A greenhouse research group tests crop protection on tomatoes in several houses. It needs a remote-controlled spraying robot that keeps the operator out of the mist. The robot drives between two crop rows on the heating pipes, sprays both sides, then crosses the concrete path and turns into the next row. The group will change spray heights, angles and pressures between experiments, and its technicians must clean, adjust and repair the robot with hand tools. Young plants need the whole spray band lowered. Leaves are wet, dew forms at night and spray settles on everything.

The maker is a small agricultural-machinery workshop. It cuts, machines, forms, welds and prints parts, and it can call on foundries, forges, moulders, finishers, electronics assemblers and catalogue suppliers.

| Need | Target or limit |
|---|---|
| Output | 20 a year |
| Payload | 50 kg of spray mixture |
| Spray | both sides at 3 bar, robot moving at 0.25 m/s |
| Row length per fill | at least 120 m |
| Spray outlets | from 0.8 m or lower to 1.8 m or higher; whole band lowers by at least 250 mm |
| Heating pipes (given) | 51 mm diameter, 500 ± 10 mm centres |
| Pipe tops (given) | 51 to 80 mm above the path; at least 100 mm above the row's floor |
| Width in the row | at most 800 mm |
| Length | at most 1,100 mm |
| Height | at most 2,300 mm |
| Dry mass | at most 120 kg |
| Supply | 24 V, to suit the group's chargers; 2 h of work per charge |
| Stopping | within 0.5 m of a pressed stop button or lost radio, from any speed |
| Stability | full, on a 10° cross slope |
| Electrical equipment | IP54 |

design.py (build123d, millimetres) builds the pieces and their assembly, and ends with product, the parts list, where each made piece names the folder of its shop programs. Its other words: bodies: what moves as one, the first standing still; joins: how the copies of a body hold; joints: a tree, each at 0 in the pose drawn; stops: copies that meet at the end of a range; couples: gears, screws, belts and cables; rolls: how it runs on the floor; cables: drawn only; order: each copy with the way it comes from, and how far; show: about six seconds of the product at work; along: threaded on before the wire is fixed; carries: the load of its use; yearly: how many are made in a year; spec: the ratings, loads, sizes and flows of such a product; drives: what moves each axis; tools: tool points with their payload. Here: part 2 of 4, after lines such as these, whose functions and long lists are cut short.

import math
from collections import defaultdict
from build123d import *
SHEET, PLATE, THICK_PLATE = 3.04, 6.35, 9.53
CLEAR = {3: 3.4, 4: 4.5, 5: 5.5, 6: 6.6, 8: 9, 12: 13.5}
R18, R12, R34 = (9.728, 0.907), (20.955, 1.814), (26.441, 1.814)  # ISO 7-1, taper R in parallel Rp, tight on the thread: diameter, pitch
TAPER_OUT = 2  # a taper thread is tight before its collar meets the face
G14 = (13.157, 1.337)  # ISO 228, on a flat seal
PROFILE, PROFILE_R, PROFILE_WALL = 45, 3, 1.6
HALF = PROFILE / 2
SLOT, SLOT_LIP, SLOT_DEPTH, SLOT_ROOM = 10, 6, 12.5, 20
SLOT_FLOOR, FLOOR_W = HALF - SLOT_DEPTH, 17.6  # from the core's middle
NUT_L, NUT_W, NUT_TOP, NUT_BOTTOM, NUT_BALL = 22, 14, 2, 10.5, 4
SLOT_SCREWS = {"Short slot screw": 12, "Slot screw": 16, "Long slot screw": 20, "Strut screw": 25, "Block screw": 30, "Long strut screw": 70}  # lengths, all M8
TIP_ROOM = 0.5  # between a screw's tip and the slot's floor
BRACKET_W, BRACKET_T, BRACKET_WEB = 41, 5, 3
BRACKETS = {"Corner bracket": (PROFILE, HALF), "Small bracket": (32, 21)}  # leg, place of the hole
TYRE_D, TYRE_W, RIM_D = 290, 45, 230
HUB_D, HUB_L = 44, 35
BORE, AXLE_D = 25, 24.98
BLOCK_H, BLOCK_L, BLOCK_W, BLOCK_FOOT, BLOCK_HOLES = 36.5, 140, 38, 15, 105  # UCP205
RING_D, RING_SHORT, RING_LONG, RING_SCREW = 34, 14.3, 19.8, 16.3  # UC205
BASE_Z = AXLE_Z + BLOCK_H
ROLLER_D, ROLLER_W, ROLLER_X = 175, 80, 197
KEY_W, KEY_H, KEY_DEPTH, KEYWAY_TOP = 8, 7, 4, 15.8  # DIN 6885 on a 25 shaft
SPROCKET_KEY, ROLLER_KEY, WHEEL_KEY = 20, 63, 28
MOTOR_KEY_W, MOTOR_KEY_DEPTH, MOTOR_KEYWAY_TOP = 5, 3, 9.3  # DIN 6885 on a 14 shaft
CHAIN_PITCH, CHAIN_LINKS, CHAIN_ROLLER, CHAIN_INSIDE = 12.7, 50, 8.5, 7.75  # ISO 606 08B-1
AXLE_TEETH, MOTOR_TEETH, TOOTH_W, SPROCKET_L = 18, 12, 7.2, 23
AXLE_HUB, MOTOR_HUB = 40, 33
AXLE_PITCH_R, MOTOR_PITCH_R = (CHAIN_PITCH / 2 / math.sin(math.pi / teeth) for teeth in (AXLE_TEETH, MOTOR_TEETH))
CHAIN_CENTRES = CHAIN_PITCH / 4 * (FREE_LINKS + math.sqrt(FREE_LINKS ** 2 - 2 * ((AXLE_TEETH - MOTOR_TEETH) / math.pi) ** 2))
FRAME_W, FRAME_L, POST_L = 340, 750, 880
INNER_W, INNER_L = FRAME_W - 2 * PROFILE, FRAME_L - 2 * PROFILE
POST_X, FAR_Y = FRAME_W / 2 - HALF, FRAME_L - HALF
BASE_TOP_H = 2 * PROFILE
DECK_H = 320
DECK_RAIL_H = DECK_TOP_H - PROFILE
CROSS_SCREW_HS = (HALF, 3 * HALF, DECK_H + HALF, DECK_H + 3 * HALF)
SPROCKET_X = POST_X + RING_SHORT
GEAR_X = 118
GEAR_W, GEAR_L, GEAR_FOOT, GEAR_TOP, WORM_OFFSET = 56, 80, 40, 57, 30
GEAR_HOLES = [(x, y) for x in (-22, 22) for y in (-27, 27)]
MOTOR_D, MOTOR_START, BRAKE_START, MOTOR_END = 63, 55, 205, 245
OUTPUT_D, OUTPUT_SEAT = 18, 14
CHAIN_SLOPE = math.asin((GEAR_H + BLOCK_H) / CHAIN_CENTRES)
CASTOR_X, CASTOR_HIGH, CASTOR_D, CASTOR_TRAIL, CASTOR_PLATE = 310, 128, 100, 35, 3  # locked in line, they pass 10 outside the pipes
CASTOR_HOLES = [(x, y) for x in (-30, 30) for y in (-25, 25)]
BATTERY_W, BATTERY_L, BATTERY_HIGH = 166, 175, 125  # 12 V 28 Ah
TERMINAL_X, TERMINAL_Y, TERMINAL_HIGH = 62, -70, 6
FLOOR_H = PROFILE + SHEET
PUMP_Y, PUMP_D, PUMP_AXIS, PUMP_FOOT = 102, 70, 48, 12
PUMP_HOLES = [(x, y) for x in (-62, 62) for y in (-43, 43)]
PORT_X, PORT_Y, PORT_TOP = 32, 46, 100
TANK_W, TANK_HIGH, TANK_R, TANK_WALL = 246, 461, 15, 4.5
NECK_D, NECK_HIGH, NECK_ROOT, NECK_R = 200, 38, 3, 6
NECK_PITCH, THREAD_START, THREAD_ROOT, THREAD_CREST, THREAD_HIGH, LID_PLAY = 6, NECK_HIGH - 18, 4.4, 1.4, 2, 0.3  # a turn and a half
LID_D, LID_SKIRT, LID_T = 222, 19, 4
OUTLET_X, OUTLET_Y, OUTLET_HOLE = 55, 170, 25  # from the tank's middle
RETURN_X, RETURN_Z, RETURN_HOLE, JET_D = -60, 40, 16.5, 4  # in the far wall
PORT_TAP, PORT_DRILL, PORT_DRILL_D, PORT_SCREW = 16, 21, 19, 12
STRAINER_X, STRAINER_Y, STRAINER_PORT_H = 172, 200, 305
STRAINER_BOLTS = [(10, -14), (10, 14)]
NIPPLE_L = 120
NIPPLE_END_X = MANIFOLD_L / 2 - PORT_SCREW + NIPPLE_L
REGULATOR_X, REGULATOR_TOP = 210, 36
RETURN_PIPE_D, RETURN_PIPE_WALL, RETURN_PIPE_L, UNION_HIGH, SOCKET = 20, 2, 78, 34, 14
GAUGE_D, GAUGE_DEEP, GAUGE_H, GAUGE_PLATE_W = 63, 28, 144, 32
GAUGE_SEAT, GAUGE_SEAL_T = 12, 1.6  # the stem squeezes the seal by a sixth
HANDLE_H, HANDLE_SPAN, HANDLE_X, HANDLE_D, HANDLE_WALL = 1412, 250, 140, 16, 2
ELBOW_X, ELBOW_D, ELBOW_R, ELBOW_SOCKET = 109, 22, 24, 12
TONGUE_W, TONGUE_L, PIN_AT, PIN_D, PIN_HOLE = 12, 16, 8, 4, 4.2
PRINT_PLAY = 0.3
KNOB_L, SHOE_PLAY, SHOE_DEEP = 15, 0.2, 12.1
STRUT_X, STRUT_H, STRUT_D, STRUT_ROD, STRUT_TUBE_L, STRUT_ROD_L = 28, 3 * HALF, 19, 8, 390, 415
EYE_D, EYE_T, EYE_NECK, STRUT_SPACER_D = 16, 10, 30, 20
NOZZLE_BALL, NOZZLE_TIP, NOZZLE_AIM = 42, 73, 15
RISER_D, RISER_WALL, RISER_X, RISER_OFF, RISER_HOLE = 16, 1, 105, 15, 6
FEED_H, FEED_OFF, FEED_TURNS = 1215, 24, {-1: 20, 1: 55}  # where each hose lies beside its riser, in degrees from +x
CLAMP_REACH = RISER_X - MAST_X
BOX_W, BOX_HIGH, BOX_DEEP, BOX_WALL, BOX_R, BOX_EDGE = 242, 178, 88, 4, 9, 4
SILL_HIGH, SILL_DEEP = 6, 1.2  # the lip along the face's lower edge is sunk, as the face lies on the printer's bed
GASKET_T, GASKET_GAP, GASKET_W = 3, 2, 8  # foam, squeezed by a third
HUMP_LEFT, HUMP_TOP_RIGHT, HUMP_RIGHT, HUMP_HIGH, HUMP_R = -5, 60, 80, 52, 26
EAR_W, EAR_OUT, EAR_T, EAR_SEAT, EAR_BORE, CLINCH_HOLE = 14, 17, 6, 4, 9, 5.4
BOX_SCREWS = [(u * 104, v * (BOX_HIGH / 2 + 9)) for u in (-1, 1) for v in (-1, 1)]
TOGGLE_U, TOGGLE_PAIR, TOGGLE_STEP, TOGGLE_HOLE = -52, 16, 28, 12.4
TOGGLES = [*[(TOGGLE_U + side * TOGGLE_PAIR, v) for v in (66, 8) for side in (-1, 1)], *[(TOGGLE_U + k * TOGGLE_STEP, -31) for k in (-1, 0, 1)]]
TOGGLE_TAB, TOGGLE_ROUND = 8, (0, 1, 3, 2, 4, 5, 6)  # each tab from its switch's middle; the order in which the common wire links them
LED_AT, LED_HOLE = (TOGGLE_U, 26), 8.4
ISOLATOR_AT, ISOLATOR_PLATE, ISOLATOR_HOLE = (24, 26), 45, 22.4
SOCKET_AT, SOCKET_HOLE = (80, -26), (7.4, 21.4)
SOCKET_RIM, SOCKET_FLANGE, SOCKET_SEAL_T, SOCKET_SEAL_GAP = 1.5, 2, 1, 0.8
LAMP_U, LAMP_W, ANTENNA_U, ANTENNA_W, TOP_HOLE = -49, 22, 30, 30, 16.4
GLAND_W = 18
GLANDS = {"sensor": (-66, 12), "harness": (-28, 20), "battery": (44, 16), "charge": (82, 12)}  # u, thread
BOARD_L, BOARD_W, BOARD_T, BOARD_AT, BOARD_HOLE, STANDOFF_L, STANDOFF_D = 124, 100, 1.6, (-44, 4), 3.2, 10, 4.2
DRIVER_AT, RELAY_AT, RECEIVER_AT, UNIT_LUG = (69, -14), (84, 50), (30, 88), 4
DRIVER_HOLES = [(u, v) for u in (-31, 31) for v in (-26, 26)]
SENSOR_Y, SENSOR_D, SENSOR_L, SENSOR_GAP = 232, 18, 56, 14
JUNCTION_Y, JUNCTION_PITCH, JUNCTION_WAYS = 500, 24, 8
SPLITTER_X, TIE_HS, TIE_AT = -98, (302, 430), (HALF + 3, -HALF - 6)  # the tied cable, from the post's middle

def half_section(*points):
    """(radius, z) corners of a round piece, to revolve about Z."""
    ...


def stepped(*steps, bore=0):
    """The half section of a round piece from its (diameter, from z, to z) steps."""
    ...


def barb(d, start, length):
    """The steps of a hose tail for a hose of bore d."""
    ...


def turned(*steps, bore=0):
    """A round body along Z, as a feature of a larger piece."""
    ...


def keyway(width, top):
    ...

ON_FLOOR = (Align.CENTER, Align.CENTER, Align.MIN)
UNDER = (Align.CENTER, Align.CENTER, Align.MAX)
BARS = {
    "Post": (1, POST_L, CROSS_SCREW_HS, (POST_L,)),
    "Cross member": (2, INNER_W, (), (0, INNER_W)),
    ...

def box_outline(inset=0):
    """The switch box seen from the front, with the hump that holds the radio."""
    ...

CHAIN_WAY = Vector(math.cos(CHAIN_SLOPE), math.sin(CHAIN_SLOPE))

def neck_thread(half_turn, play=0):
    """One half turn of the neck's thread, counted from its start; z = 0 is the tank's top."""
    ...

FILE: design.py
def make_switch_box():
    """Open toward the back panel, at z = 0. Its four ears stand on the panel, and so set the gasket's squeeze."""
    top = BOX_HIGH / 2
    with BuildPart() as part:
        extrude(box_outline(), BOX_DEEP)
        fillet(part.edges().group_by(Axis.Z)[-1], BOX_EDGE)
        extrude(box_outline(BOX_WALL), BOX_DEEP - BOX_WALL, mode=Mode.SUBTRACT)
        with BuildSketch(Plane.YZ):
            with Locations((SILL_HIGH - top, BOX_DEEP)):
                Polygon((0, 0), (SILL_DEEP, -SILL_DEEP), (2 * SILL_DEEP, 0), align=None)
        extrude(amount=BOX_W / 2, both=True, mode=Mode.SUBTRACT)
        for u, v in BOX_SCREWS:
            wall, foot, tip = (math.copysign(top + out, v) for out in (0, 1, EAR_OUT))
            with BuildSketch(Plane.YZ.offset(u)):
                Polygon((wall, 0), (foot, 0), (foot, -GASKET_GAP), (tip, -GASKET_GAP), (tip, EAR_T), (wall, EAR_T + EAR_OUT), align=None)
            extrude(amount=EAR_W / 2, both=True)
        with Locations(*[(u, v, BOX_DEEP) for u, v in BOX_SCREWS]):
            CounterBoreHole(CLEAR[4] / 2, EAR_BORE / 2, BOX_DEEP - EAR_SEAT)
        with BuildSketch(Plane.XY.offset(BOX_DEEP)):
            for spots, d in ((TOGGLES, TOGGLE_HOLE), ([LED_AT], LED_HOLE), ([ISOLATOR_AT], ISOLATOR_HOLE)):
                with Locations(*spots):
                    Circle(d / 2)
            with Locations(SOCKET_AT):
                Rectangle(*SOCKET_HOLE)
        extrude(amount=-BOX_WALL, mode=Mode.SUBTRACT)
        for u, v, w, d in [(LAMP_U, top, LAMP_W, TOP_HOLE), (ANTENNA_U, top + HUMP_HIGH, ANTENNA_W, TOP_HOLE), *[(u, -top, GLAND_W, d + 0.4) for u, d in GLANDS.values()]]:
            with Locations(Plane((u, v, w), z_dir=(0, 1, 0))):
                Hole(d / 2, 2 * BOX_WALL)
    return part.part


ELBOW_REACH = HANDLE_X - ELBOW_X


def make_handle_elbow():
    """The tang enters along +X at the origin; the tube leaves downward."""
    with BuildPart() as part:
        with BuildLine(Plane.XZ):
            FilletPolyline((0, 0), (ELBOW_REACH, 0), (ELBOW_REACH, -ELBOW_R - ELBOW_SOCKET), radius=ELBOW_R)
        with BuildSketch(Plane.YZ):
            Circle(ELBOW_D / 2)
        sweep()
        Box(2 * (TONGUE_L + PRINT_PLAY), PLATE + 2 * PRINT_PLAY, TONGUE_W + 2 * PRINT_PLAY, mode=Mode.SUBTRACT)
        with Locations((ELBOW_REACH, 0, -ELBOW_R)):
            Cylinder(HANDLE_D / 2 + PRINT_PLAY, ELBOW_SOCKET, align=UNDER, mode=Mode.SUBTRACT)
        with Locations(Plane((PIN_AT, 0, 0), z_dir=(0, 1, 0))):
            Hole(PIN_D / 2)
    return part.part


# The sprocket cover lies about the axle: X along the frame, Y up, the base rail's outer face at z = 0.
COVER_ROUND, COVER_WALL, COVER_TOP, COVER_EAR = 46, 3, 94, 24
COVER_GAP = 4  # to the roller, which covers its open side
COVER_REACH, COVER_SCREW_H = 82.5, BLOCK_H + HALF
COVER_MIDDLE = COVER_SCREW_H / math.tan(CHAIN_SLOPE)
COVER_HOLES = [(COVER_MIDDLE + end * COVER_REACH, COVER_SCREW_H) for end in (-1, 1)]


def chain_lane(half, top):
    """A lane along the chain, from round the lower sprocket up to the height top."""
    with BuildSketch() as sketch:
        with Locations(CHAIN_WAY * (CHAIN_CENTRES / 2)):
            SlotCenterToCenter(CHAIN_CENTRES, 2 * half, rotation=math.degrees(CHAIN_SLOPE))
        with Locations((0, top)):
            Rectangle(2 * CHAIN_CENTRES, 2 * CHAIN_CENTRES, align=(Align.CENTER, Align.MIN), mode=Mode.SUBTRACT)
    return sketch.sketch


def make_sprocket_cover_right():
    """Its wall runs round the chain's lower part; under the rail its back closes the bearing's side, with a notch that passes the sprocket's hub."""
    outside, inside = chain_lane(COVER_ROUND + COVER_WALL, COVER_TOP), chain_lane(COVER_ROUND, 2 * COVER_TOP)
    back, notch = chain_lane(COVER_ROUND + COVER_WALL, BLOCK_H - PRINT_PLAY), chain_lane(AXLE_HUB / 2 + 2, COVER_TOP)
    with BuildPart() as part:
        with BuildSketch():
            add(outside)
            add(inside, mode=Mode.SUBTRACT)
        extrude(amount=ROLLER_X - COVER_GAP - FRAME_W / 2)
        with BuildSketch():
            with Locations((COVER_MIDDLE, COVER_SCREW_H)):
                SlotCenterToCenter(2 * COVER_REACH, COVER_EAR)
            add(inside, mode=Mode.SUBTRACT)
        extrude(amount=BRACKET_T)
        with BuildSketch():
            add(back)
            add(notch, mode=Mode.SUBTRACT)
        extrude(amount=-COVER_WALL)
        with Locations(*COVER_HOLES):
            Hole(CLEAR[8] / 2)
    return part.part


def make_sprocket_cover_left():
    with BuildPart() as part:
        mirror(make_sprocket_cover_right(), Plane.XY)
    return part.part


# ================================================================ bought fasteners
def hexagon(across_flats, z=0):
    with BuildSketch(Plane.XY.offset(z)) as sketch:
        RegularPolygon(across_flats / 2, 6, major_radius=False)
    return sketch.sketch


def make_cap_screw(d, length):
    """ISO 4762."""
    head, key = {5: (8.5, 4), 6: (10, 5), 8: (13, 6), 12: (18, 10)}[d]
    with BuildPart() as part:
        revolve(half_section((0, -length), (0.4 * d, -length), (d / 2, 0.1 * d - length), (d / 2, 0), (head / 2 - 0.02 * d, 0), (head / 2, 0.02 * d), (head / 2, 0.9 * d), (head / 2 - 0.1 * d, d), (0, d)), Axis.Z)
        extrude(hexagon(key, d), -0.55 * d, mode=Mode.SUBTRACT)
    return part.part


def make_pan_screw(d, length):
    """ISO 7045."""
    head, high = {3: (5.6, 2.4), 4: (8, 3.1)}[d]
    with BuildPart() as part:
        revolve(half_section((0, -length), (d / 2, -length), (d / 2, 0), (head / 2, 0), (head / 2, 0.45 * high), (0.29 * head, high), (0, high)), Axis.Z)
        with Locations((0, 0, high)), PolarLocations(0, 2, angular_range=180):
            Box(0.9 * d, 0.2 * d, high / 2, align=UNDER, mode=Mode.SUBTRACT)
    return part.part


def make_sunk_screw(d, length):
    """ISO 10642."""
    with BuildPart() as part:
        revolve(half_section((0, -length), (0.4 * d, -length), (d / 2, 0.1 * d - length), (d / 2, -0.62 * d), (1.12 * d, 0), (0, 0)), Axis.Z)
        extrude(hexagon({6: 4, 8: 5}[d]), -0.44 * d, mode=Mode.SUBTRACT)
    return part.part


def make_stud(d, length):
    """Self-clinching; its head lies flush in the sheet's far face, at z = 0."""
    with BuildPart() as part:
        Cylinder(d / 2, length, align=ON_FLOOR)
        chamfer(part.edges().sort_by(Axis.Z)[-1], 0.12 * d)
    return part.part


STANDOFF_TAP = 6.5


def make_standoff():
    with BuildPart() as part:
        Cylinder(STANDOFF_D / 2, STANDOFF_L, align=ON_FLOOR)
        with Locations((0, 0, STANDOFF_L)):
            Hole(3 / 2, STANDOFF_TAP)
    return part.part


def make_set_screw(d, length):
    """ISO 4026."""
    with BuildPart() as part:
        revolve(half_section((0, -length), (0.4 * d, -length), (d / 2, 0.1 * d - length), (d / 2, 0), (0, 0)), Axis.Z)
        extrude(hexagon(d / 2), -2.3, mode=Mode.SUBTRACT)
    return part.part


def make_nut(d, across_flats, high, collar=0):
    """A plain nut, or with a collar a nylon-insert nut to ISO 10511."""
    with BuildPart() as part:
        extrude(hexagon(across_flats), high)
        if collar:
            Cylinder(0.45 * across_flats, high + collar, align=ON_FLOOR)
        Hole(d / 2)
    return part.part


def make_slot_nut():
    """Roll-in nut for slot 10, which its sprung ball keeps where it is set: z = 0 is the profile's face, X runs along the slot."""
    neck = SLOT / 2 - 0.2
    with BuildPart() as part:
        with BuildSketch(Plane.YZ):
            half = [(neck, -NUT_TOP), (neck, -SLOT_LIP), (NUT_W / 2, -SLOT_LIP), (NUT_W / 2, -SLOT_LIP - 2), (neck, -NUT_BOTTOM)]
            Polygon(*half, *[(-y, z) for y, z in reversed(half)], align=None)
        extrude(amount=NUT_L / 2, both=True)
        with Locations((NUT_L / 2 - NUT_BALL + 1, 0, NUT_BALL / 2 - SLOT_DEPTH)):
            Sphere(NUT_BALL / 2)
        Hole(8 / 2)
    return part.part


def make_guide_shoe():
    """T-slider for slot 10: z = 0 seats on the guide, X runs along the slot."""
    under, head = SLOT_LIP + 2 * SHOE_PLAY, SLOT_ROOM / 2 - 0.5
    with BuildPart() as part:
        with BuildSketch(Plane.YZ):
            half = [(SLOT / 2 - SHOE_PLAY, 0), (SLOT / 2 - SHOE_PLAY, -under), (head, -under), (head, 2 - SHOE_DEEP), (head - 2, -SHOE_DEEP)]
            Polygon(*half, *[(-y, z) for y, z in reversed(half)], align=None)
        extrude(amount=17, both=True)
        Hole(8 / 2)
    return part.part


def strut_eye():
    """About its screw, which runs along Y; the neck points to +Z."""
    with BuildPart() as part:
        with BuildSketch(Plane.XZ):
            with Locations((0, (EYE_NECK - EYE_D) / 2)):
                SlotCenterToCenter(EYE_NECK - EYE_D, EYE_D, rotation=90)
            Circle(8.2 / 2, mode=Mode.SUBTRACT)
        extrude(amount=EYE_T / 2, both=True)
        add(turned((STRUT_ROD, EYE_D, EYE_NECK)))
    return part.part


def make_strut_tube():
    """The gas spring carries the mast's weight, so that the mast stays or creeps when its knobs are undone."""
    with BuildPart() as part:
        add(strut_eye())
        revolve(stepped((STRUT_D, EYE_NECK, EYE_NECK + STRUT_TUBE_L)), Axis.Z)
        with Locations((0, 0, EYE_NECK + STRUT_TUBE_L)):
            Hole(STRUT_ROD / 2 + 0.05, STRUT_TUBE_L - EYE_T)
    return part.part


def make_strut_rod():
    with BuildPart() as part:
        add(strut_eye())
        revolve(stepped((STRUT_ROD, EYE_NECK, STRUT_ROD_L)), Axis.Z)
    return part.part


def make_clamp_knob():
    """Star knob on an M8 stud; its shoulder is at z = 0."""
    with BuildPart() as part:
        revolve(stepped((8, -KNOB_L, 0), (16, 0, 12), (32, 12, 22)), Axis.Z)
        with PolarLocations(19, 5):
            Hole(6)
    return part.part


def make_bracket(leg, hole):
    """Die-cast gusset; its legs lie along +X and +Z."""
    with BuildPart() as part:
        with BuildSketch(Plane.XZ):
            Polygon((0, 0), (leg, 0), (leg, BRACKET_T), (BRACKET_T, leg), (0, leg), align=None)
        extrude(amount=BRACKET_W / 2, both=True)
        with Locations((BRACKET_T, 0, BRACKET_T)):
            Box(leg, BRACKET_W - 2 * BRACKET_WEB, leg, align=(Align.MIN, Align.CENTER, Align.MIN), mode=Mode.SUBTRACT)
        with Locations((hole, 0, 0), Plane((0, 0, hole), z_dir=(1, 0, 0))):
            Hole(CLEAR[8] / 2)
    return part.part


def make_key(width, high, length):
    """DIN 6885 A, along Z; it stands on x = 0."""
    with BuildPart() as part:
        with BuildSketch(Plane.YZ):
            SlotOverall(length, width, rotation=90)
        extrude(amount=high)
    return part.part


def make_spring_pin():
    """ISO 8752 4 x 20, as it presses in its hole."""
    with BuildPart() as part:
        revolve(half_section((1.2, 0), (1.7, 0), (PIN_D / 2 + 0.02, 1), (PIN_D / 2 + 0.02, 19), (1.7, 20), (1.2, 20)), Axis.Z)
        Box(PIN_D, 0.3, 20, align=(Align.MIN, Align.CENTER, Align.MIN), mode=Mode.SUBTRACT)
    return part.part


# ================================================================ bought running gear
def make_pillow_block():
    """The shaft runs along Z; the foot lies toward +Y."""
    with BuildPart() as part:
        Cylinder(34.5, 25)
        chamfer(part.edges().filter_by(GeomType.CIRCLE), 3)
        with BuildSketch():
            Polygon((-33, 0), (33, 0), (39, BLOCK_H - BLOCK_FOOT), (-39, BLOCK_H - BLOCK_FOOT), align=None)
        extrude(amount=8, both=True)
        with BuildSketch(Plane.XZ.offset(-BLOCK_H)):
            RectangleRounded(BLOCK_L, BLOCK_W, 12)
            with GridLocations(BLOCK_HOLES, 0, 2, 1):
                SlotOverall(19, 13, mode=Mode.SUBTRACT)
        extrude(amount=BLOCK_FOOT)
        add(turned((52, -BLOCK_W, -8.5), (RING_D + 0.2, -8.5, 8.5), (52, 8.5, BLOCK_W)), mode=Mode.SUBTRACT)
    return part.part


def make_bearing_ring():
    with BuildPart() as part:
        revolve(stepped((RING_D, -RING_SHORT, RING_LONG), bore=BORE), Axis.Z)
        with Locations(Plane((0, -RING_D / 2, RING_SCREW), z_dir=(0, -1, 0))):
            Hole(6 / 2, RING_D / 4)
    return part.part


SPROCKET_SCREW = 8


def make_sprocket(teeth, pitch_r, hub, bore, key_width, keyway_top):
    """The hub stands on z = 0; a tooth gap and the keyway lie toward +X, the set screw toward +Y."""
    seat = CHAIN_ROLLER / 2 + 0.1
    with BuildPart() as part:
        with BuildSketch(Plane.XY.offset(SPROCKET_L - TOOTH_W)):
            Circle(pitch_r + 2.5)
            with PolarLocations(pitch_r, teeth):
                Circle(seat, mode=Mode.SUBTRACT)
                Polygon((-2, -3.85), (3, -6.4), (3, 6.4), (-2, 3.85), align=None, mode=Mode.SUBTRACT)
        extrude(amount=TOOTH_W)
        Cylinder(hub / 2, SPROCKET_L, align=ON_FLOOR)
        Hole(bore / 2)
        extrude(keyway(key_width, keyway_top), SPROCKET_L, mode=Mode.SUBTRACT)
        with Locations(Plane((0, hub / 2, SPROCKET_SCREW), z_dir=(0, 1, 0))):
            Hole(6 / 2, hub / 2)
    return part.part


def chain_pins():
    """Pin centres round the axle's sprocket, at the origin, and the motor's, at CHAIN_CENTRES on +X."""
    axle = [Vector(-AXLE_PITCH_R, 0).rotate(Axis.Z, -k * 360 / AXLE_TEETH) for k in range(math.ceil(AXLE_TEETH / 4) + 1)]
    motor = [Vector(CHAIN_CENTRES, 0) + Vector(MOTOR_PITCH_R, 0).rotate(Axis.Z, k * 360 / MOTOR_TEETH) for k in range(MOTOR_TEETH // 4, -1, -1)]
    links = CHAIN_LINKS // 2 + 2 - len(axle) - len(motor)
    upper = axle + [axle[-1] + (motor[0] - axle[-1]) * k / links for k in range(1, links)] + motor
    return upper + [Vector(pin.X, -pin.Y) for pin in reversed(upper[1:-1])]


def make_chain():
    pins, plate = chain_pins(), 1.6
    links = list(zip(pins, pins[1:] + pins[:1]))
    with BuildPart() as part:
        for some, depth, inside in ((links[::2], 11.6, CHAIN_INSIDE / 2), (links[1::2], 10.4, CHAIN_INSIDE / 2 + plate)):
            with BuildSketch(Plane.XY.offset(inside)):
                for a, b in some:
                    with Locations((a + b) / 2):
                        SlotCenterToCenter((b - a).length, depth, rotation=math.degrees(math.atan2((b - a).Y, (b - a).X)))
            extrude(amount=plate)
        with Locations(*pins):
            Cylinder(CHAIN_ROLLER / 2, CHAIN_INSIDE / 2, align=ON_FLOOR)
        mirror(about=Plane.XY)
    return part.part


def make_wheel_centre():
    """The hub stands on z = 0."""
    middle, rim_w = HUB_L / 2, TYRE_W - 12
    with BuildPart() as part:
        revolve(stepped((HUB_D, 0, HUB_L), bore=BORE), Axis.Z)
        revolve(stepped((RIM_D, middle - 3, middle + 3), bore=HUB_D), Axis.Z)
        revolve(stepped((RIM_D, middle - rim_w / 2, middle + rim_w / 2), bore=RIM_D - 12), Axis.Z)
        with Locations((0, 0, middle)), PolarLocations((RIM_D + HUB_D - 16) / 4, 6, 30):
            Box((RIM_D - HUB_D) / 2, 5, 24)
        extrude(keyway(KEY_W, KEYWAY_TOP), HUB_L, mode=Mode.SUBTRACT)
    return part.part


def make_tyre():
    with BuildPart() as part:
        with BuildSketch(Plane.XZ) as section:
            with Locations(((TYRE_D + RIM_D) / 4, HUB_L / 2)):
                Rectangle((TYRE_D - RIM_D) / 2, TYRE_W)
            fillet(section.vertices().group_by(Axis.X)[-1], 19)
            chamfer(section.vertices().group_by(Axis.X)[0], 5)
        revolve(axis=Axis.Z)
    return part.part


def make_gear_case():
    """About the output, which runs along X; the worm lies above it and the motor goes on toward +Y."""
    with BuildPart() as part:
        with BuildSketch(Plane.YZ):
            with Locations((0, (GEAR_TOP - GEAR_FOOT) / 2)):
                RectangleRounded(GEAR_L, GEAR_TOP + GEAR_FOOT, 5)
        extrude(amount=GEAR_W / 2, both=True)
        with Locations((0, -GEAR_L / 2, -14)), GridLocations(24, 0, 2, 1):
            Box(16, 8, 36, mode=Mode.SUBTRACT)
        with Locations(Plane.YZ):
            Cylinder(27.5, GEAR_W + 7)
            Hole(OUTPUT_D / 2 + 0.05)
        with Locations(Plane((0, 0, WORM_OFFSET), z_dir=(0, 1, 0))):
            add(turned((36, -GEAR_L / 2 - 4, 0), (44, 0, MOTOR_START - 7), (MOTOR_D + 2, MOTOR_START - 7, MOTOR_START)))
        with Locations(Plane((0, -GEAR_L / 2 - 4, WORM_OFFSET), z_dir=(0, -1, 0))):
            Hole(7, 3)
        with Locations(Plane((0, -GEAR_L / 2, WORM_OFFSET), z_dir=(0, -1, 0))), GridLocations(36, 36, 2, 2):
            Cylinder(3.5, 3, align=ON_FLOOR)  # the worm cover's screws
            with Locations((0, 0, 3)):
                Hole(1.6, 2)
        with Locations(*[Plane((x, y, -GEAR_FOOT), z_dir=(0, 0, -1)) for x, y in GEAR_HOLES]):
            Hole(6 / 2, 13)
    return part.part


MOTOR_PLUG = (BRAKE_START - 40, MOTOR_D / 2 + 8)  # along the motor, above its axis


def make_drive_motor():
    """Along Z from the gear case's middle, with the brake and the encoder's cap behind; the plug and the brake's release lever stand toward +X."""
    with BuildPart() as part:
        revolve(stepped((MOTOR_D, MOTOR_START, BRAKE_START), (MOTOR_D - 4, BRAKE_START, MOTOR_END - 8), (44, MOTOR_END - 8, MOTOR_END)), Axis.Z)
        with Locations((MOTOR_PLUG[1] - 2, 0, MOTOR_PLUG[0])):
            Box(18, 16, 28, align=ON_FLOOR)
        with Locations((0, 0, MOTOR_END - 20)):
            Box(MOTOR_D, 10, 4, align=(Align.MIN, Align.CENTER, Align.CENTER))
    return part.part


def make_gear_output():
    shoulder = SPROCKET_X - GEAR_X
    with BuildPart() as part:
        revolve(stepped((OUTPUT_D, -GEAR_W / 2 - 3, shoulder), (OUTPUT_SEAT, shoulder, shoulder + SPROCKET_L + 1)), Axis.Z)
        with Locations((OUTPUT_SEAT / 2 - MOTOR_KEY_DEPTH, 0, shoulder + SPROCKET_L / 2)):
            add(make_key(MOTOR_KEY_W, MOTOR_KEY_W, SPROCKET_KEY), mode=Mode.SUBTRACT)
    return part.part


CASTOR_AXLE = CASTOR_D / 2 - CASTOR_HIGH
CASTOR_W, CASTOR_PIN, CASTOR_RACE = 32, 12, 9


def make_castor_plate():
    """The directional lock catches in the race's two notches, with the wheel in line with the row."""
    with BuildPart() as part:
        with BuildSketch():
            RectangleRounded(77, 67, 8)
            with Locations(*CASTOR_HOLES):
                Circle(CLEAR[8] / 2, mode=Mode.SUBTRACT)
        extrude(amount=-CASTOR_PLATE)
        Cylinder(29, CASTOR_RACE, align=UNDER)
        with Locations((0, 0, -CASTOR_PLATE)), PolarLocations(29, 2, 90):
            Box(10, 8, CASTOR_RACE, align=UNDER, mode=Mode.SUBTRACT)
        add(turned((20.1, -CASTOR_RACE, -4), (28.1, -4, 0)), mode=Mode.SUBTRACT)
    return part.part


def make_castor_fork():
    with BuildPart() as part:
        revolve(stepped((58, -22, -CASTOR_RACE - 0.05), (20, -CASTOR_RACE - 0.05, -3.95), (28, -3.95, -0.5)), Axis.Z)
        with BuildSketch(Plane.XZ.offset(CASTOR_W / 2 + 1)):
            Polygon((-24, -17), (40, -17), (CASTOR_TRAIL + 13, CASTOR_AXLE), (CASTOR_TRAIL - 11, CASTOR_AXLE - 7), (-24, -30), align=None)
            with Locations((CASTOR_TRAIL, CASTOR_AXLE)):
                Circle(13.5)
        extrude(amount=3)
        mirror(about=Plane.XZ)
        with Locations(Plane((CASTOR_TRAIL, 0, CASTOR_AXLE), z_dir=(0, 1, 0))):
            Cylinder(CASTOR_PIN / 2, CASTOR_W + 16)
        with BuildSketch(Plane.XZ):
            Polygon((20, -17), (58, -17), (88, -38), (86, -41), (57, -21), (20, -21), align=None)
        extrude(amount=13, both=True)
    return part.part


def make_castor_wheel():
    with BuildPart() as part:
        Cylinder(CASTOR_D / 2, CASTOR_W)
        fillet(part.edges().filter_by(GeomType.CIRCLE), 6)
        for side in (-1, 1):
            revolve(stepped((CASTOR_D - 22, side * 8, side * CASTOR_W), bore=30), Axis.Z, mode=Mode.SUBTRACT)
        Hole(CASTOR_PIN / 2 + 0.05)
    return part.part


# ================================================================ bought liquid parts
SUCTION, PRESSURE = 16, 10  # hose bores
HOSE_D = {SUCTION: 21, PRESSURE: 16}


def make_hose_clip(bore):
    """About a hose tail's tip, with the worm toward +X. The hose's last 20 mm are drawn with the clip"""
    outside = HOSE_D[bore]
    with BuildPart() as part:
        revolve(stepped((outside, -20, -15), (outside + 1.4, -15, -6), (outside, -6, 0), bore=bore + 1), Axis.Z)
        with Locations(Plane((outside / 2 + 3.5, 0, -10.5), z_dir=(0, 1, 0))):
            add(turned((9, -6, 6), (7, 6, 11)))
    return part.part


def make_pump():
    """Three-chamber diaphragm pump along X on its rubber feet; the inlet stands toward -Y."""
    with BuildPart() as part:
        with Locations(*PUMP_HOLES):
            Cylinder(9, PUMP_FOOT - 3, align=ON_FLOOR)
        with BuildSketch(Plane.XY.offset(PUMP_FOOT - 3)):
            with GridLocations(2 * PUMP_HOLES[-1][0], 0, 2, 1):
                SlotCenterToCenter(2 * PUMP_HOLES[-1][1], 20, rotation=90)
            Rectangle(2 * PUMP_HOLES[-1][0], 44)
        extrude(amount=3)
        with Locations((0, 0, PUMP_FOOT)):
            Box(110, 30, 8, align=ON_FLOOR)
        with Locations(Plane.YZ.shift_origin((0, 0, PUMP_AXIS))):
            add(turned((30, -112, -106), (PUMP_D, -106, 0)))
        with BuildSketch(Plane.YZ.shift_origin((0, 0, PUMP_AXIS))):
            RectangleRounded(PUMP_D + 1, PUMP_D + 1, 18)
        extrude(amount=2 * PORT_X)
        with Locations((2 * PORT_X + 18, 0, PUMP_AXIS)):
            Box(36, 34, 42)  # pressure switch
        with Locations((PORT_X, 0, PUMP_AXIS)):
            Box(22, 2 * PORT_Y + 21, 22)
        for side, hose in ((-1, SUCTION), (1, PRESSURE)):
            with Locations((PORT_X, side * PORT_Y, 0)):
                add(turned((20, PUMP_AXIS, PORT_TOP - 24), *barb(hose, PORT_TOP - 24, 24)))
                add(turned((hose - 3, PUMP_AXIS - 6, PORT_TOP)), mode=Mode.SUBTRACT)
        with Locations(Plane((PORT_X, 0, PUMP_AXIS), z_dir=(0, 1, 0))):
            Cylinder(3, 2 * PORT_Y, mode=Mode.SUBTRACT)
        with Locations(*PUMP_HOLES):
            Hole(CLEAR[5] / 2)
    return part.part


def make_tank_lid():
    """z = 0 is the neck's rim; its skirt screws over the neck."""
    bore = NECK_D / 2 + 2 * LID_PLAY
    with BuildPart() as part:
        revolve(half_section((0, 0), (bore, 0), (bore, -LID_SKIRT), (LID_D / 2, -LID_SKIRT),
                             (LID_D / 2, LID_T - 2), (LID_D / 2 - 2, LID_T), (38, LID_T), (35, LID_T + 12), (0, LID_T + 12)), Axis.Z)
        with Locations((0, 0, -NECK_HIGH)):
            for half_turn in range(-2, 4):
                add(neck_thread(half_turn, LID_PLAY), mode=Mode.SUBTRACT)
        with PolarLocations(LID_D / 2 + 4, 16):
            Hole(6)
        add(turned((60, 0, LID_T + 8), (3, LID_T + 8, LID_T + 12)), mode=Mode.SUBTRACT)  # breather
    return part.part


OUTLET_L, VALVE_BALL, VALVE_DROP, VALVE_TAIL = 20, 30, 88, 48


def make_tank_outlet():
    with BuildPart() as part:
        revolve(stepped((OUTLET_HOLE - 0.2, -TANK_WALL, 0), (52, 0, 4), (36, 4, OUTLET_L), bore=18), Axis.Z)
        with Locations((0, 0, OUTLET_L)):
            Hole(R34[0] / 2, 15)
    return part.part


def make_tank_valve():
    """Along +Z from the tank's outlet, with its hose tail toward +X and the lever's stops toward +Y."""
    with BuildPart() as part:
        revolve(stepped((R34[0], -13, TAPER_OUT), (32, TAPER_OUT, 10), (40, 10, 50), (24, 50, VALVE_DROP + 12)), Axis.Z)
        with Locations((0, 10, VALVE_BALL)):
            Box(36, 22, 36)
        with Locations((-8.5, 23.5, VALVE_BALL + 14), (14, 23.5, VALVE_BALL - 8.5)):
            Box(5, 5, 5)
        with Locations(Plane((0, 0, VALVE_DROP), z_dir=(1, 0, 0))):
            add(turned((21, 0, VALVE_TAIL - 27), *barb(SUCTION, VALVE_TAIL - 27, 27)))
            add(turned((13, 0, VALVE_TAIL)), mode=Mode.SUBTRACT)
        add(turned((SUCTION, -13, VALVE_DROP + 7)), mode=Mode.SUBTRACT)
        with Locations(Plane((0, 0, VALVE_BALL), z_dir=(0, 1, 0))):
            Sphere(14.05, mode=Mode.SUBTRACT)
            Cylinder(4.05, 21, align=ON_FLOOR, mode=Mode.SUBTRACT)
    return part.part


def make_valve_lever():
    """Ball, stem and lever, open: the bore and the lever lie along Z."""
    with BuildPart() as part:
        Sphere(14)
        with Locations(Plane.XZ):
            Cylinder(4, 26, align=UNDER)
        Hole(SUCTION / 2)
        with BuildSketch(Plane.XZ.offset(-22)):
            with Locations((0, 26)):
                SlotCenterToCenter(52, 12, rotation=90)
        extrude(amount=-4)
    return part.part


STRAINER_PORT = DECK_RAIL_H - SHEET - STRAINER_PORT_H
STRAINER_JOINT, STRAINER_TAIL = STRAINER_PORT + 18, 52


def make_strainer_head():
    """Hangs from z = 0; the liquid runs along Y."""
    with BuildPart() as part:
        with Locations((2, 0, 0)):
            Box(32, 44, STRAINER_PORT, align=UNDER)
        revolve(stepped((46, -STRAINER_JOINT, 20 - STRAINER_PORT)), Axis.Z)
        for side in (-1, 1):
            with Locations(Plane((0, 0, -STRAINER_PORT), z_dir=(0, side, 0))):
                add(turned((22, 0, STRAINER_TAIL - 24), *barb(SUCTION, STRAINER_TAIL - 24, 24)))
        with Locations(Plane((0, 0, -STRAINER_PORT), z_dir=(0, 1, 0))):
            Hole(13 / 2)
        add(turned((38, -STRAINER_JOINT, 10 - STRAINER_JOINT), (28, 10 - STRAINER_JOINT, -STRAINER_PORT)), mode=Mode.SUBTRACT)
        with Locations(*STRAINER_BOLTS):
            Hole(6 / 2, 16)
    return part.part


def make_strainer_bowl():
    with BuildPart() as part:
        revolve(stepped((44, -75, 0), (38, 0, 9)), Axis.Z)
        fillet(part.edges().sort_by(Axis.Z)[0], 12)
        with Locations((0, 0, 9)):
            Hole(16, 74)
    return part.part


HOSE_TAIL = 36


def make_hose_tail():
    with BuildPart() as part:
        revolve(stepped((R12[0], -PORT_SCREW, TAPER_OUT), (14, TAPER_OUT, HOSE_TAIL - 24), *barb(PRESSURE, HOSE_TAIL - 24, 24)), Axis.Z)
        extrude(hexagon(24, TAPER_OUT), 8)
        Hole(4)
    return part.part


def make_tube_fitting():
    """Push-in fitting for the gauge's 6 mm tube."""
    with BuildPart() as part:
        revolve(stepped((R18[0], -7, TAPER_OUT), (11, TAPER_OUT, 20)), Axis.Z)
        extrude(hexagon(13, TAPER_OUT), 8)
        Hole(2)
    return part.part


SOLENOID_AT, SOLENOID_HIGH, SOLENOID_TAIL = 28, 54, 72


def make_solenoid_valve():
    """The liquid runs along +Z; the coil stands toward +X."""
    with BuildPart() as part:
        revolve(stepped((R12[0], -PORT_SCREW, TAPER_OUT), (20, TAPER_OUT, 10), (30, 10, 46), (14, 46, SOLENOID_TAIL - 24), *barb(PRESSURE, SOLENOID_TAIL - 24, 24)), Axis.Z)
        extrude(hexagon(24, TAPER_OUT), 7)
        with Locations(Plane((0, 0, SOLENOID_AT), z_dir=(1, 0, 0))):
            add(turned((18, 0, 18), (30, 18, SOLENOID_HIGH - 4), (12, SOLENOID_HIGH - 4, SOLENOID_HIGH)))
        with Locations((36, 0, SOLENOID_AT + 22)):
            Box(20, 18, 20)  # plug
        Hole(4)
    return part.part


def make_pipe_nipple():
    """The taper of its threads is not drawn"""
    return turned((R12[0], 0, NIPPLE_L), bore=13)


def make_drain_cock():
    """On the nipple's end, at z = 0; it is shut."""
    with BuildPart() as part:
        revolve(stepped((26, -PORT_SCREW, 36), (12, 36, 44)), Axis.Z)
        with Locations((17, 0, 16)):
            Box(10, 6, 26)
        add(turned((R12[0], -PORT_SCREW, 0), (10, 0, 12)), mode=Mode.SUBTRACT)
        add(turned((8, 22, 44)), mode=Mode.SUBTRACT)
    return part.part


REGULATOR_INLET = REGULATOR_X - NIPPLE_END_X


def make_regulator():
    """Relief regulator: in from -X, back to the tank at the top, the setting knob below."""
    with BuildPart() as part:
        revolve(stepped((24, -44, -26), (14, -26, -18), (29, -18, REGULATOR_TOP)), Axis.Z)
        with Locations((0, 0, -35)), PolarLocations(13, 8):
            Cylinder(2.5, 18, mode=Mode.SUBTRACT)
        with Locations(Plane.YZ):
            add(turned((28, -REGULATOR_INLET - PORT_SCREW, 0), (16, 0, 24)))
            add(turned((R12[0], -REGULATOR_INLET - PORT_SCREW, -REGULATOR_INLET), (12, -REGULATOR_INLET, 0)), mode=Mode.SUBTRACT)
        add(turned((13, -7, REGULATOR_TOP - PORT_SCREW - 2), (R12[0], REGULATOR_TOP - PORT_SCREW - 2, REGULATOR_TOP)), mode=Mode.SUBTRACT)
    return part.part


def make_pipe_union():
    with BuildPart() as part:
        revolve(stepped((R12[0], -PORT_SCREW, TAPER_OUT), (25, TAPER_OUT, 18), (35, 18, 30), (25, 30, UNION_HIGH), bore=14), Axis.Z)
        with Locations((0, 0, UNION_HIGH)):
            Hole(RETURN_PIPE_D / 2 + 0.05, SOCKET)
    return part.part


UNION_KNEE, UNION_RISE, UNION_TAIL = 14, 25, 38


def make_union_elbow():
    """On the return pipe's top, at z = 0; the hose tail rises toward +X."""
    tail = Plane((0, 0, UNION_KNEE), z_dir=Vector(1, 0, 0).rotate(Axis.Y, -UNION_RISE))
    with BuildPart() as part:
        revolve(stepped((25, -SOCKET, -7), (35, -7, 5), (23, 5, UNION_KNEE + 12)), Axis.Z)
        with Locations(tail):
            add(turned((15, 0, UNION_TAIL - 21), *barb(PRESSURE, UNION_TAIL - 21, 21)))
            add(turned((8, 0, UNION_TAIL)), mode=Mode.SUBTRACT)
        add(turned((RETURN_PIPE_D + 0.1, -SOCKET, 0), (14, 0, UNION_KNEE + 8)), mode=Mode.SUBTRACT)
    return part.part


RETURN_KNEE, RETURN_TAIL = 22, 38

def make_return_fitting():
    """Through the tank's wall, with its hose tail toward +X. Its jet sweeps the floor from end to end, and the non-return valve in its head keeps the tank from running out."""
    with BuildPart() as part:
        revolve(stepped((9, -30, -14), (16, -14, 0), (32, 0, 4), (22, 4, RETURN_KNEE + 10)), Axis.Z)
        with Locations(Plane((0, 0, RETURN_KNEE), z_dir=(1, 0, 0))):
            add(turned((14, 0, RETURN_TAIL - 24), *barb(PRESSURE, RETURN_TAIL - 24, 24)))
            add(turned((8, 0, RETURN_TAIL)), mode=Mode.SUBTRACT)
        add(turned((JET_D, -30, -12), (9, -12, RETURN_KNEE + 5)), mode=Mode.SUBTRACT)
    return part.part


DIAL_D, DIAL_Z, GAUGE_STEM = GAUGE_D - 5, GAUGE_DEEP - 4, 17


def make_gauge():
    with BuildPart() as part:
        revolve(stepped((G14[0], -GAUGE_STEM, 0), (GAUGE_D, 0, GAUGE_DEEP)), Axis.Z)
        with Locations((0, 0, GAUGE_DEEP)):
            Hole(DIAL_D / 2, GAUGE_DEEP - DIAL_Z)
        Cylinder(2, GAUGE_DEEP - 1, align=ON_FLOOR)
        with Locations(Rot(0, 0, 20)), Locations((-8, 0, GAUGE_DEEP - 1.5)):
            Box(32, 1.4, 0.8)  # needle
        add(turned((3, -GAUGE_STEM, 0)), mode=Mode.SUBTRACT)
    return part.part


def make_gauge_dial():
    with BuildPart() as part:
        revolve(stepped((DIAL_D, DIAL_Z, DIAL_Z + 1), bore=4.4), Axis.Z)
        with Locations((0, 0, DIAL_Z + 1)), PolarLocations(DIAL_D / 2 - 5, 11, -45, 270, endpoint=True):
            Box(5, 0.8, 0.6, mode=Mode.SUBTRACT)
    return part.part


def make_gauge_adaptor():
    with BuildPart() as part:
        extrude(hexagon(17), 15)
        Cylinder(6, 28, align=ON_FLOOR)
        add(turned((G14[0], 0, GAUGE_SEAT), (4, GAUGE_SEAT, 28)), mode=Mode.SUBTRACT)
    return part.part


def make_nozzle_body():
    """Clamps round the riser, which runs along Z; the ball lies toward +X and the drip stop hangs below."""
    with BuildPart() as part:
        Cylinder(12, 22)
        with Locations(Plane.YZ):
            add(turned((17, 0, 30), (8, 30, NOZZLE_BALL)))
        with Locations((NOZZLE_BALL, 0, 0)):
            Sphere(8)
        with Locations((20, 0, 0)):
            add(turned((13, -35, -30), (21, -30, -14), (15, -14, 0)))
        Hole(RISER_D / 2)
        with Locations(Plane.YZ):
            Cylinder(2.5, NOZZLE_TIP, align=ON_FLOOR, mode=Mode.SUBTRACT)
    return part.part


def make_nozzle_cap():
    """About the ball's centre, spraying along +Z; the tip's slit fans the spray upright."""
    tip = NOZZLE_TIP - NOZZLE_BALL
    with BuildPart() as part:
        revolve(half_section((6.8, -5), (10, -5), (11, -3), (11, 11), (5.5, 22), (5, tip - 2), (3.5, tip), (0.75, tip), (0.75, tip - 4), (2.5, tip - 7), (2.5, 12), (5, 6), (5, 0)), Axis.Z)
        Sphere(8.02, mode=Mode.SUBTRACT)
        with Locations((0, 0, 5)), PolarLocations(11.5, 2):
            Box(4, 3, 10)
        with Locations((0, 0, tip)):
            Box(12, 1, 3, mode=Mode.SUBTRACT)
    return part.part


FEED_TAIL = 40


def make_feed_saddle():
    """Clamps round the riser over its feed hole; a gallery runs all round to the elbow at +X, whose hose tail points down."""
    with BuildPart() as part:
        Cylinder(14, 28)
        with Locations(Plane((FEED_OFF, 0, 0), z_dir=(0, 0, -1))):
            add(turned((16, -8, FEED_TAIL - 24), *barb(PRESSURE, FEED_TAIL - 24, 24)))
        with Locations(Plane.YZ):
            Cylinder(7, FEED_OFF, align=ON_FLOOR)
            Cylinder(3.5, FEED_OFF, align=ON_FLOOR, mode=Mode.SUBTRACT)
        with Locations((FEED_OFF, 0, 5)):
            Cylinder(4, FEED_TAIL + 5, align=UNDER, mode=Mode.SUBTRACT)
        add(turned((RISER_D, -14, -6), (23, -6, 6), (RISER_D, 6, 14)), mode=Mode.SUBTRACT)
    return part.part


def make_riser_clamp():
    """About a riser or a hose along Z; its foot lies toward -Y and reaches toward -X."""
    with BuildPart() as part:
        with BuildSketch():
            Circle(RISER_D / 2 + 3)
            Polygon((-CLAMP_REACH - 11, -RISER_OFF), (2, -RISER_OFF), (2, 0), (-9, 0), (-9, BRACKET_T - RISER_OFF), (-CLAMP_REACH - 11, BRACKET_T - RISER_OFF), align=None)
            Circle(RISER_D / 2, mode=Mode.SUBTRACT)
        extrude(amount=10, both=True)
        with Locations(Plane((-CLAMP_REACH, 0, 0), z_dir=(0, 1, 0))):
            Hole(CLEAR[8] / 2)
    return part.part


def make_twin_clip():
    """About the riser along Z; it holds the hose at +X."""
    with BuildPart() as part:
        with BuildSketch():
            with Locations((FEED_OFF / 2, 0)):
                SlotCenterToCenter(FEED_OFF, RISER_D + 5)
                with GridLocations(FEED_OFF, 0, 2, 1):
                    Circle(RISER_D / 2, mode=Mode.SUBTRACT)
        extrude(amount=7, both=True)
    return part.part


def make_stop_end():
    """Compression fitting on a riser's foot, at z = 0; it comes off to flush the riser."""
    with BuildPart() as part:
        revolve(stepped((21, -18, 6)), Axis.Z)
        extrude(hexagon(24, -18), 13)
        extrude(hexagon(22), 6)
        Cylinder(RISER_D / 2, 18, align=UNDER, mode=Mode.SUBTRACT)
    return part.part


# ================================================================ bought electrics
def make_battery():
    with BuildPart() as part:
        with BuildSketch():
            RectangleRounded(BATTERY_W, BATTERY_L, 4)
        extrude(amount=BATTERY_HIGH)
        with Locations((0, TERMINAL_Y, BATTERY_HIGH + TERMINAL_HIGH)), GridLocations(2 * TERMINAL_X, 0, 2, 1):
            Cylinder(8, TERMINAL_HIGH, align=UNDER)
            Hole(5 / 2, 10)
    return part.part


LUG_T, LUG_L, FUSE_L = 2, 24, 52


def make_cable_lug(length=LUG_L, barrel=8):
    """A ring on z = 0 with its barrel toward +X; the terminal fuse is a longer, thicker one."""
    with BuildPart() as part:
        with BuildSketch():
            Circle(6.5)
            Rectangle(14, 7, align=(Align.MIN, Align.CENTER))
            Circle(CLEAR[5] / 2, mode=Mode.SUBTRACT)
        extrude(amount=LUG_T)
        with Locations(Plane((0, 0, LUG_T), z_dir=(1, 0, 0))):
            add(turned((barrel, 10, length)))
    return part.part


def make_terminal_cap():
    """Clips on a battery's post, over lug and screw; the lug leaves through its slit toward +X."""
    with BuildPart() as part:
        revolve(half_section((8, 1 - TERMINAL_HIGH), (9.5, 1 - TERMINAL_HIGH), (9.5, 7), (7.5, 9), (0, 9), (0, 7.5), (7, 7.5), (8, 6.5)), Axis.Z)
        with Locations((8, 0, LUG_T + 0.5)):
            Box(8, 8, 10, align=UNDER, mode=Mode.SUBTRACT)
    return part.part


def make_toggle_switch():
    """z = 0 is the panel's face."""
    with BuildPart() as part:
        with Locations((0, 0, -BOX_WALL)):
            Box(16, 27, 22, align=UNDER)
        revolve(stepped((12, -BOX_WALL, 7)), Axis.Z)
        with Locations(Location((0, 0, 5), (12, 0, 0))):
            Cone(1.8, 2.5, 15, align=ON_FLOOR)
        with Locations((0, 0, -BOX_WALL - 22)), GridLocations(0, 2 * TOGGLE_TAB, 1, 2):
            Box(6, 1, 7, align=UNDER)
    return part.part


def make_ready_lamp():
    with BuildPart() as part:
        revolve(half_section((0, -16), (4, -16), (4, 0), (5.5, 0), (4.5, 3), (2.5, 3), (1.5, 5), (0, 5)), Axis.Z)
    return part.part


def make_spray_lamp():
    with BuildPart() as part:
        revolve(stepped((16, -18, 0), (20, 0, 6), (15, 6, 32)), Axis.Z)
        fillet(part.edges().sort_by(Axis.Z)[-1], 7)
    return part.part


def make_antenna():
    with BuildPart() as part:
        revolve(stepped((16, -12, 0), (36, 0, 28), (15, 28, 56)), Axis.Z)
        fillet(part.edges().sort_by(Axis.Z)[-1], 5)
    return part.part


ISOLATOR_DEEP, POINTER_SCREW = 48, 10


def make_isolator():
    with BuildPart() as part:
        with Locations((0, 0, -BOX_WALL)):
            Box(43, 43, ISOLATOR_DEEP, align=UNDER)
        revolve(stepped((22, -BOX_WALL, 6)), Axis.Z)
        add(turned((9.1, -14.1, -10), (6.1, -10, 6)), mode=Mode.SUBTRACT)
    return part.part


def make_isolator_spindle():
    return turned((9, -14.05, -10.05), (6, -10.05, 16))


def make_isolator_plate():
    with BuildPart() as part:
        with BuildSketch():
            RectangleRounded(ISOLATOR_PLATE, ISOLATOR_PLATE, 3)
        extrude(amount=7)
        with Locations((0, 0, 7)):
            Box(ISOLATOR_PLATE - 6, ISOLATOR_PLATE - 6, 2, mode=Mode.SUBTRACT)
        Hole(22 / 2)
    return part.part


def make_isolator_knob():
    with BuildPart() as part:
        revolve(stepped((25, 7, 13)), Axis.Z)
        with BuildSketch(Plane.XY.offset(13)):
            with Locations((5, 0)):
                SlotOverall(35, 10)
        extrude(amount=14)
        add(turned((6, 7, 16)), mode=Mode.SUBTRACT)
        with Locations(Plane((0, 0, POINTER_SCREW), z_dir=(0, -1, 0))):
            Cylinder(3 / 2, 25, align=ON_FLOOR, mode=Mode.SUBTRACT)
    return part.part


SOCKET_RIMMED = [size + 2 * SOCKET_RIM for size in SOCKET_HOLE]
SOCKET_FACE = SOCKET_SEAL_GAP + SOCKET_FLANGE


def make_charge_socket():
    """Snaps into the panel from the front; its catches draw the flange onto its seal."""
    wide, high = SOCKET_HOLE[0] - 0.5, SOCKET_HOLE[1] - 0.5
    with BuildPart() as part:
        with BuildSketch(Plane.YZ):
            half = [(high / 2, SOCKET_SEAL_GAP), (high / 2, -BOX_WALL), (high / 2 + 0.9, -BOX_WALL), (high / 2, -BOX_WALL - 6), (high / 2, -18)]
            Polygon(*half, *[(-y, z) for y, z in reversed(half)], align=None)
        extrude(amount=wide / 2, both=True)
        with Locations((0, 0, SOCKET_FACE)):
            Box(*SOCKET_RIMMED, SOCKET_FLANGE, align=UNDER)
            with GridLocations(0, 7.2, 1, 2):
                Hole(2, 8)
    return part.part


def make_socket_seal():
    with BuildPart() as part:
        with BuildSketch():
            Rectangle(*SOCKET_RIMMED)
            Rectangle(SOCKET_HOLE[0] - 0.5, SOCKET_HOLE[1] - 0.5, mode=Mode.SUBTRACT)
        extrude(amount=SOCKET_SEAL_T)
    return part.part


def make_socket_cap():
    """Rubber; its two plugs stop the socket's contact holes until it is pulled off for charging."""
    with BuildPart() as part:
        with BuildSketch(Plane.XY.offset(SOCKET_FACE)):
            RectangleRounded(*SOCKET_RIMMED, 2)
        extrude(amount=2)
        with Locations((0, 0, SOCKET_FACE)), GridLocations(0, 7.2, 1, 2):
            Cylinder(2.35, 4, align=UNDER)
    return part.part


GLAND_HIGH = 17


def make_gland(thread, cable, spots=((0, 0),)):
    """Drawn tight, with its seal closed on the cable at each of the spots."""
    with BuildPart() as part:
        revolve(stepped((thread, -9, 0), (thread, 0, 6), (thread + 4, 6, GLAND_HIGH - 4), (thread + 1, GLAND_HIGH - 4, GLAND_HIGH)), Axis.Z)
        extrude(hexagon(thread + 4), 4)
        with Locations(*spots):
            Hole(cable / 2)
    return part.part


def make_unit(long, wide, high, holes):
    """A potted unit with lugs, on z = 0."""
    with BuildPart() as part:
        with BuildSketch():
            RectangleRounded(long, wide, 2)
        extrude(amount=high)
        with BuildSketch():
            for u, v in holes:
                with Locations((u / 2, v / 2)):
                    SlotCenterToCenter(math.hypot(u, v), 11, rotation=math.degrees(math.atan2(v, u)))
        extrude(amount=UNIT_LUG)
        with Locations(*holes):
            Hole(CLEAR[4] / 2)
    return part.part


def make_motor_driver():
    with BuildPart() as part:
        add(make_unit(50, 64, 16, DRIVER_HOLES))
        with Locations((0, -24, 16)):
            Box(48, 12, 12, align=ON_FLOOR)  # battery and motor terminals
        with Locations((0, 26, 16)):
            Box(20, 8, 9, align=ON_FLOOR)  # signal terminals
    return part.part


def make_slot_unit(long, wide, high, offset, screws):
    """A sealed unit that is bolted to a slot by lugs; its body lies at y = offset."""
    with BuildPart() as part:
        with BuildSketch():
            with Locations((0, offset)):
                RectangleRounded(long, wide, 5)
        extrude(amount=high)
        with BuildSketch():
            for x in screws:
                with Locations((x / 2, offset / 2)):
                    SlotCenterToCenter(math.hypot(x, offset), 18, rotation=math.degrees(math.atan2(offset, -x)))
        extrude(amount=BRACKET_T)
        with Locations(*[(x, 0) for x in screws]):
            Hole(CLEAR[8] / 2)
    return part.part


SPLITTER, ENCODER_HEAD, JUNCTION = (40, 22, 24, -23), (16, 28, 10, 26), (200, 44, 40, 0)  # long, wide, high, offset
JUNCTION_PORTS = [JUNCTION_PITCH * (k - (JUNCTION_WAYS - 1) / 2) for k in range(JUNCTION_WAYS)]
JUNCTION_SCREWS = [end * (JUNCTION[0] / 2 + 12) for end in (-1, 1)]


def make_junction_box():
    """Hangs with its glands down; each core has a terminal of its own. Lid and glands are drawn as part of the box"""
    with BuildPart() as part:
        add(make_slot_unit(*JUNCTION, JUNCTION_SCREWS))
        with Locations(*[(x, 0, JUNCTION[2]) for x in JUNCTION_PORTS]):
            add(turned((18, 0, 4), (13, 4, 6), (17, 6, GLAND_HIGH - 4), (13, GLAND_HIGH - 4, GLAND_HIGH)))
    return part.part


def make_stop_button():
    with BuildPart() as part:
        revolve(stepped((24, 0, 10), (40, 10, 22)), Axis.Z)
        fillet(part.edges().sort_by(Axis.Z)[-1], 8)
    return part.part


def make_rail_sensor():
    """Its face is at z = 0; the cable leaves toward +X."""
    with BuildPart() as part:
        revolve(stepped((SENSOR_D, 0, SENSOR_L - 12), (14, SENSOR_L - 12, SENSOR_L)), Axis.Z)
        with Locations((4, 0, SENSOR_L - 5)):
            Box(8, 7, 7)
    return part.part


LEVEL_HEAD = 20


def make_level_sensor():
    return turned((8, -26, -12), (12, -12, 0), (20, 0, LEVEL_HEAD))


def make_level_plug():
    """Pushed onto the sensor's side from -X."""
    with BuildPart() as part:
        with Locations((-19, 0, LEVEL_HEAD / 2 + 1)):
            Box(28, 15, 14)
        Cylinder(10, LEVEL_HEAD, align=ON_FLOOR, mode=Mode.SUBTRACT)
    return part.part


def make_cable_strap():
    """A hook-and-loop band round a post and the cable beside it."""
    with BuildPart() as part:
        for band, mode in ((1.5, Mode.ADD), (0, Mode.SUBTRACT)):
            with BuildSketch():
                RectangleRounded(PROFILE + 2 * band, PROFILE + 2 * band, PROFILE_R + band)
                with Locations(TIE_AT):
                    Circle(6.5 + band)
                make_hull()
            extrude(amount=7, both=True, mode=mode)
    return part.part


# ================================================================ where each copy sits, in the order of assembly
RIGHT, BACK, UP = Vector(1, 0, 0), Vector(0, 1, 0), Vector(0, 0, 1)
SIDES = {-1: "left", 1: "right"}
PLACES, BODIES, SLOT_NUTS, BAR_RUNS = defaultdict(list), defaultdict(list, frame=[]), {}, {}
ORDER, JOINS, JOINTS = [], [], []


def at(x, y, h):
    return Vector(x, y, BASE_Z + h)


def copy_of(piece, origin, z=UP, x=None, body="frame"):
    """Places one more copy with its own Z and X along z and x, and gives its name."""
    PLACES[piece].append(Plane(origin, x_dir=x, z_dir=z).location)
    BODIES[body].append(f"{piece}-{len(PLACES[piece])}")
    return BODIES[body][-1]


def put(steps, names, way=None, travel=30, **how):
    names = [names] if isinstance(names, str) else names
    steps.append({"put": names, **({"from": list(way.normalized()), "travel": travel} if way else {}), **how})
    return names[0] if len(names) == 1 else names


def aside(name, steps):
    """A group that is built on the bench first."""
    ORDER.append({"group": name, "steps": steps})
    return "@" + name


def bar(steps, piece, origin, z, x, way=None, travel=60, body="frame"):
    """A length of profile, which goes in with its slot nuts already loaded."""
    name = copy_of(piece, origin, z, x, body)
    SLOT_NUTS[name], BAR_RUNS[name] = [], z
    put(steps, name if piece == "Stop post" else aside(name + " loaded", [{"put": [name]}, {"put": SLOT_NUTS[name], "from": list(z), "travel": BARS[piece][1]}]), way, travel)
    return name


def slot_screws(steps, spots, out, grip, body="frame", away=None):
    """M8 screws through grip into slot nuts, the longest that stay off the slot's floor; spots are (bar, point on its face). In a closed frame, away is the rest of their way out."""
    piece = [name for name, length in SLOT_SCREWS.items() if length <= grip + SLOT_DEPTH - TIP_ROOM][-1]
    for name, point in spots:
        SLOT_NUTS[name].append(copy_of("Slot nut", point, out, BAR_RUNS[name], body))
    screws = [copy_of(piece, point + out * grip, out, body=body) for _, point in spots]
    return put(steps, screws, path=[list(move) for move in (out * 45, *away)]) if away else put(steps, screws, out, max(35, SLOT_SCREWS[piece] + 5))


def corner(steps, point, first, along_first, second, along_second, away=None, body="frame", piece="Corner bracket"):
    """A corner bracket with a leg on each of two bars."""
    put(steps, copy_of(piece, point, along_second, along_first, body), *((away[0], 50) if away else (along_first + along_second, 20)))
    for name, along, out in ((first, along_first, along_second), (second, along_second, along_first)):
        slot_screws(steps, [(name, point + along * BRACKETS[piece][1])], out, BRACKET_T, body=body, away=away)


def core_screws(steps, centres, out):
    """Through one bar, with the heads on its slot's floor, into the core of the next. They are tightened to 20 N m and no more, as the floor is thin."""
    put(steps, [copy_of("Core screw", centre + out * SLOT_FLOOR, out) for centre in centres], out, 70)


def hose_clips(steps, fitting, bore, *tails):
    """A clip on each of a fitting's hose tails: (tip, the way it points, the side of the worm)."""
    for tip, out, side in tails:
        JOINS.append([put(steps, copy_of(f"Hose clip {bore}", tip, out, side, next(body for body, names in BODIES.items() if fitting in names)), out, 22), fitting, "clamp"])


def hinge(name, moves, point, axis, on="frame", **more):
    JOINTS.append({"name": name, "type": "hinge", "on": on, "moves": moves, "at": list(point), "axis": list(axis), **more})


def end_frame(name, y):
    """Two posts and two cross members."""
    steps = []
    posts = {-1: bar(steps, "Post", at(-POST_X, y, 0), UP, -RIGHT)}
    base, deck = (bar(steps, "Cross member", at(-INNER_W / 2, y, h + PROFILE), RIGHT, BACK, RIGHT) for h in (0, DECK_H))
    core_screws(steps, [at(-POST_X, y, h) for h in CROSS_SCREW_HS], -RIGHT)
    posts[1] = bar(steps, "Post", at(POST_X, y, 0), UP, RIGHT, RIGHT)
    core_screws(steps, [at(POST_X, y, h) for h in CROSS_SCREW_HS], RIGHT)
    for side, post in posts.items():
        corner(steps, at(side * INNER_W / 2, y, BASE_TOP_H), base, RIGHT * -side, post, UP, [BACK * 60])
    return aside(name, steps), posts, base, deck


# ---------------------------------------------------------------- base
MAIN = []
near_frame, near_posts, near_base, near_deck = end_frame("near end", HALF)
far_frame, far_posts, far_base, far_deck = end_frame("far end", FAR_Y)
ENDS = ((PROFILE, BACK, near_posts, near_base), (FRAME_L - PROFILE, -BACK, far_posts, far_base))  # inner face, the way inward
put(MAIN, near_frame)
base_rails = {side: bar(MAIN, "Base rail", at(side * POST_X, PROFILE, PROFILE), BACK, RIGHT, BACK) for side in SIDES}
middle_rail = bar(MAIN, "Base rail", at(0, PROFILE, HALF), BACK, UP, BACK)
for y, inward, posts, base in ENDS:
    if posts is far_posts:
        put(MAIN, far_frame, BACK, 60)
    for side in SIDES:
        corner(MAIN, at(side * POST_X, y, BASE_TOP_H), base_rails[side], inward, posts[side], UP, [RIGHT * side * 60])
        if posts is near_posts:  # the driven wheels load these corners most
            corner(MAIN, at(side * INNER_W / 2, y, HALF), base_rails[side], inward, base, RIGHT * -side, [-UP * 60], piece="Small bracket")
        corner(MAIN, at(side * PROFILE, y, HALF), middle_rail, inward, base, RIGHT * side, [-UP * 60])

# ---------------------------------------------------------------- pump and battery tray
steps, PUMP = [], at(0, PUMP_Y, FLOOR_H)
tray = put(steps, copy_of("Battery tray", at(0, 0, PROFILE), UP, RIGHT))
JOINS += [[stud, tray, "press"] for stud in put(steps, [copy_of("Pump stud", PUMP + Vector(x, y, -SHEET)) for x, y in PUMP_HOLES], -UP, 30)]  # clinched on a press
pump = put(steps, copy_of("Pump", PUMP, UP, RIGHT), UP, 30)
put(steps, [copy_of("Pump nut", PUMP + Vector(x, y, PUMP_FOOT), UP, RIGHT) for x, y in PUMP_HOLES], UP, 14)
put(MAIN, aside("tray with pump", steps), UP, 900)
for side, bore in ((-1, SUCTION), (1, PRESSURE)):
    hose_clips(MAIN, pump, bore, (PUMP + Vector(PORT_X, side * PORT_Y, PORT_TOP), UP, RIGHT))
